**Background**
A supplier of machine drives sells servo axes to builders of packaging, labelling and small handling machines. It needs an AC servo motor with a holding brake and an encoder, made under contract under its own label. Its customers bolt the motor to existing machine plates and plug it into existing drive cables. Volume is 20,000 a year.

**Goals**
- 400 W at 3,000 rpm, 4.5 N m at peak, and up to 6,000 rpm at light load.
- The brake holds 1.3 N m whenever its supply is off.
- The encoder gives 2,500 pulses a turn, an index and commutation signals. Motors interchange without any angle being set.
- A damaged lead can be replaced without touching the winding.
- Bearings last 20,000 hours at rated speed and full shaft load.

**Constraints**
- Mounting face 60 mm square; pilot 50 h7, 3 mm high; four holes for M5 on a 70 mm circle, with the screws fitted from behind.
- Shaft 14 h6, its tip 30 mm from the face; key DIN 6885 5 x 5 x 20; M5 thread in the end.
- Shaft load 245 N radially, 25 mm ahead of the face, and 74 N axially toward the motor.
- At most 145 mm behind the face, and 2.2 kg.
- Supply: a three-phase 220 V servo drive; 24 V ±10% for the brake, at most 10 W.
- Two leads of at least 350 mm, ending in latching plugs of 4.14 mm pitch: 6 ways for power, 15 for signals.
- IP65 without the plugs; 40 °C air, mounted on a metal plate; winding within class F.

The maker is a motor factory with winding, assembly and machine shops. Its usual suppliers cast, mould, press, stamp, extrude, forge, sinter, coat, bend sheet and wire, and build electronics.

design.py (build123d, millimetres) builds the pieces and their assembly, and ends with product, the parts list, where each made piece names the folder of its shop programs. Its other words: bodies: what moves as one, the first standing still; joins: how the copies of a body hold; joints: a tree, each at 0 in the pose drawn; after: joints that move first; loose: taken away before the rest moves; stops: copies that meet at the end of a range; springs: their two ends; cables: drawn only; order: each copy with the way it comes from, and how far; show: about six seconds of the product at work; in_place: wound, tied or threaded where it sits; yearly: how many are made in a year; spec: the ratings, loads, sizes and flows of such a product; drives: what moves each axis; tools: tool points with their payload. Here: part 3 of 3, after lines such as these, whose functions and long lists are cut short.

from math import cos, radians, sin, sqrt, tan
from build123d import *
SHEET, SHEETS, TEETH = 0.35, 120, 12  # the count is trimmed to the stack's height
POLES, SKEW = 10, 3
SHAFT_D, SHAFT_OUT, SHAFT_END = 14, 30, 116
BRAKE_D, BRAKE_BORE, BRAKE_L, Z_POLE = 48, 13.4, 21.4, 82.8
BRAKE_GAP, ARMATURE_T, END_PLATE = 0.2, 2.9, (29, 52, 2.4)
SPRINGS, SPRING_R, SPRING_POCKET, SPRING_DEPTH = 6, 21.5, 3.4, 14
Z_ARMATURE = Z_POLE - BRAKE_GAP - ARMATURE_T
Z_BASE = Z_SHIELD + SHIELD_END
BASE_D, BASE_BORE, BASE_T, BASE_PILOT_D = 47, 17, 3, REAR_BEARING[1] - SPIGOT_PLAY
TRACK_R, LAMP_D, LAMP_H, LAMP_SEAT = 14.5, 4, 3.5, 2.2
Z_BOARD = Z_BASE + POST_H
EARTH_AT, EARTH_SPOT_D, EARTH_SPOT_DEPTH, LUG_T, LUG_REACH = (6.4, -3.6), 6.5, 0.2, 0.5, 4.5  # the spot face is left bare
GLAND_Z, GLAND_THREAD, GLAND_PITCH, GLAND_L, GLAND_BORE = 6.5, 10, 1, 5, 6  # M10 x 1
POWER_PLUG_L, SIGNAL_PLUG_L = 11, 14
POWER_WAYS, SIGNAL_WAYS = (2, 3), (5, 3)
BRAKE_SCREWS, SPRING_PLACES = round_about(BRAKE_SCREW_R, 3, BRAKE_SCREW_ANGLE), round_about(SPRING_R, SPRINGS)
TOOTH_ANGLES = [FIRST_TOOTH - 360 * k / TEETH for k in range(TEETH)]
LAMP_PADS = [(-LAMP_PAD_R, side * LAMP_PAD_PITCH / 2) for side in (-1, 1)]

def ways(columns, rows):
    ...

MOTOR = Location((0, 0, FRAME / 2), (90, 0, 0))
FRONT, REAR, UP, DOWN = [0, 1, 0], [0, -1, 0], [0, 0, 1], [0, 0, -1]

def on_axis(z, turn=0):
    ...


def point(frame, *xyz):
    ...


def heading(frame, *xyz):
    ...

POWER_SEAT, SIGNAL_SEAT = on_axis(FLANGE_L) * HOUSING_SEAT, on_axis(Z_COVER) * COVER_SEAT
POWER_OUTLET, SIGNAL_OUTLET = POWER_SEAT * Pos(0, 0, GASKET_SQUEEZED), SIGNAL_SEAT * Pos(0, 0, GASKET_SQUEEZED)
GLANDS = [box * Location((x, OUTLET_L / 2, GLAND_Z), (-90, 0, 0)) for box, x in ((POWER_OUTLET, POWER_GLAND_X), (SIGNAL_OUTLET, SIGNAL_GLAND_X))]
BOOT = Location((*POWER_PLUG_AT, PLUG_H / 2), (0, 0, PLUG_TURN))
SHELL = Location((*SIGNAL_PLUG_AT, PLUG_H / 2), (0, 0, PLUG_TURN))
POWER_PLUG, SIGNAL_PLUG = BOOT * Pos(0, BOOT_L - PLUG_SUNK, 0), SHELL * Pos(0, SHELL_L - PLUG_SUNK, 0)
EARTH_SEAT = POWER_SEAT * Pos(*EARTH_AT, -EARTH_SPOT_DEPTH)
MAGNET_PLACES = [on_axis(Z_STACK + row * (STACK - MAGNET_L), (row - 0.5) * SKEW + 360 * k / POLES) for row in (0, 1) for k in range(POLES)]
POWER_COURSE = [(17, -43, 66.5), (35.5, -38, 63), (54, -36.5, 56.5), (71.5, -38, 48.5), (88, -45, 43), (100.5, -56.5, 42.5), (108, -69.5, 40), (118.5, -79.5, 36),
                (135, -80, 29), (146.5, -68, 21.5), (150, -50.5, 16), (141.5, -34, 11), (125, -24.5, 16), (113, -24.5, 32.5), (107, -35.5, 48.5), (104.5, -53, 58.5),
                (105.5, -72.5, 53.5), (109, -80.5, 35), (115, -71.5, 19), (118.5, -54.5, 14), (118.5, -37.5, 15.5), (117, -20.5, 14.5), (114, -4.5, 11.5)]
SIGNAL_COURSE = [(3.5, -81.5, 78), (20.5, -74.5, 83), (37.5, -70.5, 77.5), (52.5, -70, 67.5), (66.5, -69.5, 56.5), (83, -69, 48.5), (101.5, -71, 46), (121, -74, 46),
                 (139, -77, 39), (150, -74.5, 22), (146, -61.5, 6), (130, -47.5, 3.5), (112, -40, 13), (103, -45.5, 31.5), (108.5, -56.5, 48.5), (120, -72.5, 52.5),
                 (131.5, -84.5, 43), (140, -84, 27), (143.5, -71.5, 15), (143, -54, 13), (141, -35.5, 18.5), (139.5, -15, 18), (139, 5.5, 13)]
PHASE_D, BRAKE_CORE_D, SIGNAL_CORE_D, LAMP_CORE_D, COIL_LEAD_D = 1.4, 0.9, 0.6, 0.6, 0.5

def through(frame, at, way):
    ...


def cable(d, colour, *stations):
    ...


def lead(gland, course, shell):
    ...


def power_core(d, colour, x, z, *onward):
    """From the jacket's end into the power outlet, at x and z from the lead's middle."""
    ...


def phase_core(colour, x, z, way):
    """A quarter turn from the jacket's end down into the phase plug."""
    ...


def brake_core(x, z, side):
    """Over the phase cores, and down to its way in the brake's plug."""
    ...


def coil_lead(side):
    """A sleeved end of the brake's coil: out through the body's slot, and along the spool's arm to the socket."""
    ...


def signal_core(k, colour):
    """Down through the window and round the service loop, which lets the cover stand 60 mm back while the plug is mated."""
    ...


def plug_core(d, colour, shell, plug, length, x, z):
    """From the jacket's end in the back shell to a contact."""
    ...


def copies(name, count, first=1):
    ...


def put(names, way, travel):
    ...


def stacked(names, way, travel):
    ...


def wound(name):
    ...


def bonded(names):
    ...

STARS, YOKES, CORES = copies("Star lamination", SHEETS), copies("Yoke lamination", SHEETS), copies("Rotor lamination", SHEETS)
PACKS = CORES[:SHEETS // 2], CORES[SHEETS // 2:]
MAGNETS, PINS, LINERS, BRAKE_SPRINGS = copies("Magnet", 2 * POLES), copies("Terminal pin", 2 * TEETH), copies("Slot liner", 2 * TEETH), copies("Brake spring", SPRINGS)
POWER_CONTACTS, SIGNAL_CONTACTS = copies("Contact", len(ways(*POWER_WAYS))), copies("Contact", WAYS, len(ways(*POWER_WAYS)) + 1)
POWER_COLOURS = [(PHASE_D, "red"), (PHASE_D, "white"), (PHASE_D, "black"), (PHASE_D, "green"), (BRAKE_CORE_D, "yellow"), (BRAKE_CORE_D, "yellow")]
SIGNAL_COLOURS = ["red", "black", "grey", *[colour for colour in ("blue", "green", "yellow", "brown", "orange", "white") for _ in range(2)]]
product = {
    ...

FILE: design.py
    # All screws in metal but the earth screw, which has two lock washers, are also set with medium thread-locker, which is not listed
    "joins": [
        *bonded(STARS), *bonded(YOKES), *bonded(PACKS[0]), *bonded(PACKS[1]),  # the sheet's bonding varnish is cured in the stack
        *[[star, yoke, "press"] for star, yoke in zip(STARS, YOKES)],
        *[[yoke, "Housing-1", "press"] for yoke in YOKES],  # shrunk in
        *[[f"Bobbin-{k + 1}", "Potting-1", "glue"] for k in range(TEETH)],
        *[[f"Stator coil-{k + 1}", f"Bobbin-{k + 1}", "linked"] for k in range(TEETH)],
        *[[liner, f"Bobbin-{k // 2 + 1}", "glue"] for k, liner in enumerate(LINERS)],
        ["Potting-1", "Housing-1", "glue"], ["Phase socket-1", "Connection board-1", "solder"],
        *[[pin, other, how] for k, pin in enumerate(PINS) for other, how in ((f"Bobbin-{k // 2 + 1}", "overmould"), (f"Stator coil-{k // 2 + 1}", "solder"), ("Connection board-1", "solder"))],
        *[[name, "Shaft-1", "press"] for name in (*CORES, *copies("Balance ring", 2), "Key-1", "Hub key-1", "Front bearing inner-1", "Rear bearing inner-1")],
        ["Brake hub-1", "Shaft-1", "glue"],  # retaining compound keeps it in place, and the key carries the torque
        *[[magnet, f"Balance ring-{k // POLES + 1}", "glue"] for k, magnet in enumerate(MAGNETS)],  # and, with its whole back, to the laminations of its row
        *[["Magnet wrap-1", magnet, "glue"] for magnet in MAGNETS],
        ["Lip seal-1", "Flange-1", "press"],
        ["Brake coil-1", "Brake spool-1", "linked"], ["Brake spool-1", "Brake body-1", "glue"], ["Brake socket-1", "Brake spool-1", "glue"],
        ["Stator peg-1", "Housing-1", "press"], ["Body dowel-1", "Rear shield-1", "press"], ["Brake dowel-1", "Rear shield-1", "press"],
        # The encoder's peg and three dowels go in wet with anaerobic retaining compound for press fits (150 C), so that none can work out toward the disc
        ["Hub peg-1", "Disc hub-1", "press"],
        *[[name, "Encoder base-1", "press"] for name in ("Base dowel-1", *copies("Board dowel", 2))],
        ["Code disc-1", "Disc hub-1", "glue"], ["Encoder lamp-1", "Encoder base-1", "glue"],
        ["Board socket-1", "Encoder board-1", "solder"],
        *[[f"{name} plug-1", f"{name} socket-1", "press"] for name in ("Board", "Phase", "Brake")],  # plugged in; contacts and a latch hold each
        ["Nameplate-1", "Housing-1", "glue"],
        *[[name, "Housing-1", "glue"] for name in copies("Hot sign", 2)],
        # The boot is stretched over the plug, and each contact latches in it with two lances
        ["Power plug-1", "Power boot-1", "press"],
        *[[contact, "Power plug-1", "press"] for contact in POWER_CONTACTS], *[[contact, "Encoder plug-1", "press"] for contact in SIGNAL_CONTACTS],
    ],
    "joints": [
        {"name": "brake", "type": "slide", "on": "frame", "moves": "armature", "at": point(MOTOR, 0, 0, Z_ARMATURE), "axis": REAR, "range": [0, BRAKE_GAP]},
        {"name": "shaft", "type": "hinge", "on": "frame", "moves": "rotor", "at": point(MOTOR, 0, 0, 0), "axis": FRONT, "after": {"brake": BRAKE_GAP}},
        {"name": "cap", "type": "slide", "on": "rotor", "moves": "cap", "at": point(MOTOR, 0, 0, -SHAFT_OUT), "axis": FRONT, "range": [0, 45], "loose": True},
    ],
    "stops": [{"joint": "brake", "at": 0, "between": ["Armature-1", "Friction disc-1"]}, {"joint": "brake", "at": BRAKE_GAP, "between": ["Armature-1", "Brake body-1"]}],
    "springs": [{"copy": name, "from": ["frame", point(MOTOR, x, y, Z_POLE + SPRING_DEPTH)], "to": ["armature", point(MOTOR, x, y, Z_POLE - BRAKE_GAP)]} for name, (x, y) in zip(BRAKE_SPRINGS, SPRING_PLACES)],
    # 0.53 N m an ampere; the rated torque holds up to 3,000 rpm, and the top speed is 6,000.
    # The brake's springs press with 141 N at 18 mm on two faces: 2 N m, and 1.5 if the friction falls to 0.3. At 110 C and 21.6 V it still lets go across 0.28 mm
    "drives": [
        {"joint": "shaft", "by": ["Stator coil-1", "Magnet-1"], "rated": 1.27, "peak": 4.5, "speed": 36000, "brake": True},
    ],
    "tools": [{"on": "Shaft-1", "at": point(MOTOR, 0, 0, 5 - SHAFT_OUT), "payload_kg": 25}],
    # Rails, all from the drive's cabinet, whose stop button drops the contactor and the 24 V so that the springs close the brake:
    #   U, V, W: 220 V, 2.4 A (8.7 A peak), from the servo drive, behind its fuses and overcurrent trip; power plug, 0.75 mm2 cores, phase plug, connection board, twelve coils in star.
    #   Earth: power plug, 0.75 mm2 core, ring lug on a bare face of the housing.
    #   Brake: 24 V, 0.33 A, from the drive's brake relay with its surge suppressor; power plug, two 0.25 mm2 cores, brake plug, brake coil.
    #   Encoder: 5 V, 0.15 A, from the drive's encoder port; encoder plug, board plug, encoder board, and the lamp, whose current the receiver regulates.
    #     A, B, Z, U, V and W go back to that port as RS-422 pairs in the same lead, inside its shield.
    "cables": [
        lead(GLANDS[0], POWER_COURSE, BOOT),
        lead(GLANDS[1], SIGNAL_COURSE, SHELL),
        phase_core("red", -1.5, -0.2, 0),
        phase_core("white", 1.5, -0.2, 1),
        phase_core("black", 0, -0.6, 2),
        power_core(PHASE_D, "green", 0.8, 1.2, through(POWER_OUTLET, (1.3, 0.5, GLAND_Z + 1.2), (0.1, -1, -0.2)), through(EARTH_SEAT, (-LUG_REACH, 0, 4), (0, 0, -1))),
        brake_core(-1.6, 1, -1),
        brake_core(-0.5, 1.4, 1),
        coil_lead(-1),
        coil_lead(1),
        *[signal_core(k, colour) for k, colour in enumerate(SIGNAL_COLOURS[::-1])],
        *[cable(LAMP_CORE_D, colour, through(MOTOR, (-TRACK_R - LAMP_D / 2, y / 2, Z_BASE + BASE_T + 0.5), (-1, 0, 0)), through(MOTOR, (x, y, Z_BOARD - 1), (0, 0, 1)), through(MOTOR, (x, y, Z_BOARD), (0, 0, 1)))
          for colour, (x, y) in zip(("red", "black"), LAMP_PADS)],
        *[plug_core(d, colour, BOOT, POWER_PLUG, POWER_PLUG_L, *way) for (d, colour), way in zip(POWER_COLOURS, ways(*POWER_WAYS))],
        *[plug_core(SIGNAL_CORE_D, colour, SHELL, SIGNAL_PLUG, SIGNAL_PLUG_L, *way) for colour, way in zip(SIGNAL_COLOURS, ways(*SIGNAL_WAYS))],
    ],
    # Each lead comes as a tested harness with a plug at both ends, and with its stop, outlet, bush and nut (the encoder's with grommet and cover too) threaded on.
    # These slide back along the jacket while the inner plugs are mated; the steps put them on singly
    "order": [
        # The pins stand in the bobbin's mould, and are not pushed in afterwards
        *[{"group": f"pole {k + 1}", "steps": [{"put": [f"Bobbin-{k + 1}"]}, put(PINS[2 * k:2 * k + 2], REAR, 6), wound(f"Stator coil-{k + 1}"),
                                               *[put(LINERS[2 * k + n], heading(on_axis(0, a), 0, side, 0), 6) for n, side in enumerate((1, -1))]]} for k, a in enumerate(TOOTH_ANGLES)],
        *[{"group": name, "steps": [{"put": sheets[:1]}, *stacked(sheets[1:], REAR, 5)]} for name, sheets in (("yoke", YOKES), ("front pack", PACKS[0]), ("rear pack", PACKS[1]))],
        {"group": "connection", "steps": [{"put": ["Connection board-1"]}, put("Phase socket-1", REAR, 5)]},
        {"group": "stator", "steps": [{"put": STARS[:1]}, *stacked(STARS[1:], REAR, 5),
                                      *[put(f"@pole {k + 1}", heading(on_axis(0, a), 1, 0, 0), 14) for k, a in enumerate(TOOTH_ANGLES)],
                                      put("@yoke", FRONT, 50), put("@connection", REAR, 6)]},  # its socket next to the yoke's groove
        {"group": "rotor", "steps": [{"put": ["Shaft-1"]}, *stacked(["Balance ring-1", "@front pack", "@rear pack", "Balance ring-2"], REAR, 98),
                                     *[put(name, heading(place, 1, 0, 0), 8) for name, place in zip(MAGNETS, MAGNET_PLACES)],
                                     wound("Magnet wrap-1"), put("Hub key-1", [1, 0, 0], 14), put("Brake hub-1", REAR, 48)]},
        {"group": "front", "steps": [{"put": ["Flange-1"]}, put(["Front bearing outer-1", "Front bearing inner-1"], REAR, 18), put("Bore circlip-1", REAR, 6), put("Flange O-ring-1", REAR, 6),
                                     put("@rotor", REAR, 52), put("Shaft circlip-1", FRONT, 36), put("Lip seal-1", FRONT, 34)]},
        {"group": "brake magnet", "steps": [{"put": ["Brake spool-1"]}, wound("Brake coil-1"), put("Brake socket-1", UP, 6)]},
        # A splined mandrel in the body's bore centres the disc until the end plate's screws have clamped it
        {"group": "brake", "steps": [{"put": ["Brake body-1"]}, put("@brake magnet", FRONT, 20), put(BRAKE_SPRINGS, FRONT, 16), put(copies("Spacer", 3), FRONT, 8), put("Armature-1", FRONT, 8),
                                     put("Friction disc-1", FRONT, 6), put("End plate-1", FRONT, 6), put(copies("End plate screw", 3), FRONT, 14)]},
        {"group": "rear", "steps": [{"put": ["Rear shield-1"]}, put(["Body dowel-1", "Brake dowel-1"], REAR, 14), put("Shield O-ring-1", FRONT, 6), put("Shield O-ring-2", REAR, 22),
                                    put("@brake", FRONT, 26), put(copies("Brake screw", 3), REAR, 18)]},
        {"group": "encoder base", "steps": [{"put": ["Encoder base-1"]}, put(["Base dowel-1", *copies("Board dowel", 2)], REAR, 12), put("Encoder lamp-1", REAR, 12)]},

        # On a spindle under a microscope, the tracks are centred on the hub's bore to 0.005 and the index is turned to the peg; then the glue is cured
        {"group": "disc", "steps": [{"put": ["Disc hub-1"]}, put("Hub peg-1", [1, 0, 0], 6), put("Code disc-1", REAR, 4)]},
        {"group": "board", "steps": [{"put": ["Encoder board-1"]}, put("Board socket-1", REAR, 5)]},
        {"group": "power plug", "steps": [{"put": ["Power plug-1"]}, put(POWER_CONTACTS, heading(BOOT, 0, -1, 0), 24), put("Power boot-1", heading(BOOT, 0, -1, 0), 6)]},
        {"group": "encoder plug", "steps": [{"put": ["Encoder plug-1"]}, put(SIGNAL_CONTACTS, heading(SHELL, 0, -1, 0), 24), put("Back shell-2", DOWN, 12), put("Back shell-1", UP, 12),
                                            put("Shell nut-1", DOWN, 8), put("Shell nut-2", UP, 8), put("Shell screw-1", UP, 16), put("Shell screw-2", DOWN, 16)]},
        *[{"group": name.lower(), "steps": [{"put": [f"{name}-1"]}, put(f"Pull stop-{k + 1}", heading(box, 0, 0, -1), 12)]}
          for k, (name, box) in enumerate((("Power outlet", POWER_OUTLET), ("Encoder outlet", SIGNAL_OUTLET)))],
        {"put": ["Housing-1"]},
        put("Stator peg-1", UP, 5),
        put("@stator", FRONT, 66),  # into the housing heated to 180 C
        {"put": ["Potting-1"], "in_place": "poured"},
        put("@front", FRONT, 106),
        put(copies("Flange screw", 4), FRONT, 22),
        put("@rear", REAR, 46),  # the shaft is turned until the splines find each other, before spigot and dowel enter
        put(copies("Shield screw", 4), REAR, 38),
        put(["Rear bearing outer-1", "Rear bearing inner-1"], REAR, 16),  # pressed by its inner ring, with the shaft's bare tip on the anvil and the flange hanging free
        put("Wave washer-1", REAR, 8),
        put("@encoder base", REAR, 8),
        put(copies("Base screw", 3), REAR, 18),
        put("@disc", REAR, 14),  # pegs, dowels and the laminations' tabs fix the commutation angle, so nothing is set
        put("Centre washer-1", REAR, 4),
        put("Centre screw-1", REAR, 14),
        put("@board", REAR, 6),
        put(copies("Board screw", 3), REAR, 10),
        put("Board plug-1", DOWN, 6),
        put("Cover-1", REAR, 36),
        put(copies("Cover screw", 4), REAR, 46),
        put("Grommet-1", heading(SIGNAL_SEAT, 0, 0, 1), 8),
        put(["Phase plug-1", "Brake plug-1"], UP, 14),
        put("Earth washer-1", UP, 4),
        put("Earth lug-1", UP, 6),
        put("Earth washer-2", UP, 6),
        put("Earth screw-1", UP, 10),
        put(copies("Outlet gasket", 2), UP, 6),
        put("@power outlet", UP, 8),
        put("@encoder outlet", UP, 8),
        put(copies("Sealing washer", 2), UP, 6),
        put(copies("Outlet screw", 2), UP, 20),
        put(copies("Sealing washer", 2, 3), heading(SIGNAL_SEAT, 0, 0, 1), 6),
        put(copies("Outlet screw", 2, 3), heading(SIGNAL_SEAT, 0, 0, 1), 20),
        *[put(f"{name}-{k + 1}", heading(gland, 0, 0, 1), 8) for k, gland in enumerate(GLANDS) for name in ("Gland bush", "Gland nut")],
        put("Key-1", [1, 0, 0], 6),
        put("Shaft cap-1", FRONT, 30),
        put("Nameplate-1", UP, 5),
        put("Hot sign-1", [1, 0, 0], 5),
        put("Hot sign-2", [-1, 0, 0], 5),
        put("@power plug", UP, 25),
        put("@encoder plug", UP, 25),
    ],
    "show": [
        {"move": {"cap": 45}, "seconds": 0.8},
        {"move": {"brake": BRAKE_GAP}, "seconds": 0.3},
        {"move": {"shaft": 90}, "seconds": 0.6},
        {"move": {"shaft": 180}, "seconds": 0.6},
        {"move": {"shaft": 1080}, "seconds": 2, "steady": True},
        {"move": {"shaft": 720}, "seconds": 1.2},
        {"move": {"brake": 0}, "seconds": 0.3},
    ],
    "spec": {
        "grams": 1900,
        "volts": 220, "watts": 400, "ip": 65,
        "loads": [{"on": "Shaft-1", "newtons": 245, "way": DOWN, "at": point(MOTOR, 0, 0, 5 - SHAFT_OUT)}, {"on": "Shaft-1", "newtons": 74, "way": REAR, "at": point(MOTOR, 0, 0, -SHAFT_OUT)},
                  {"joint": "shaft", "newton_metres": 4.5}],
        "mates": [["Flange-1", "PCD 70"]],
    },
}
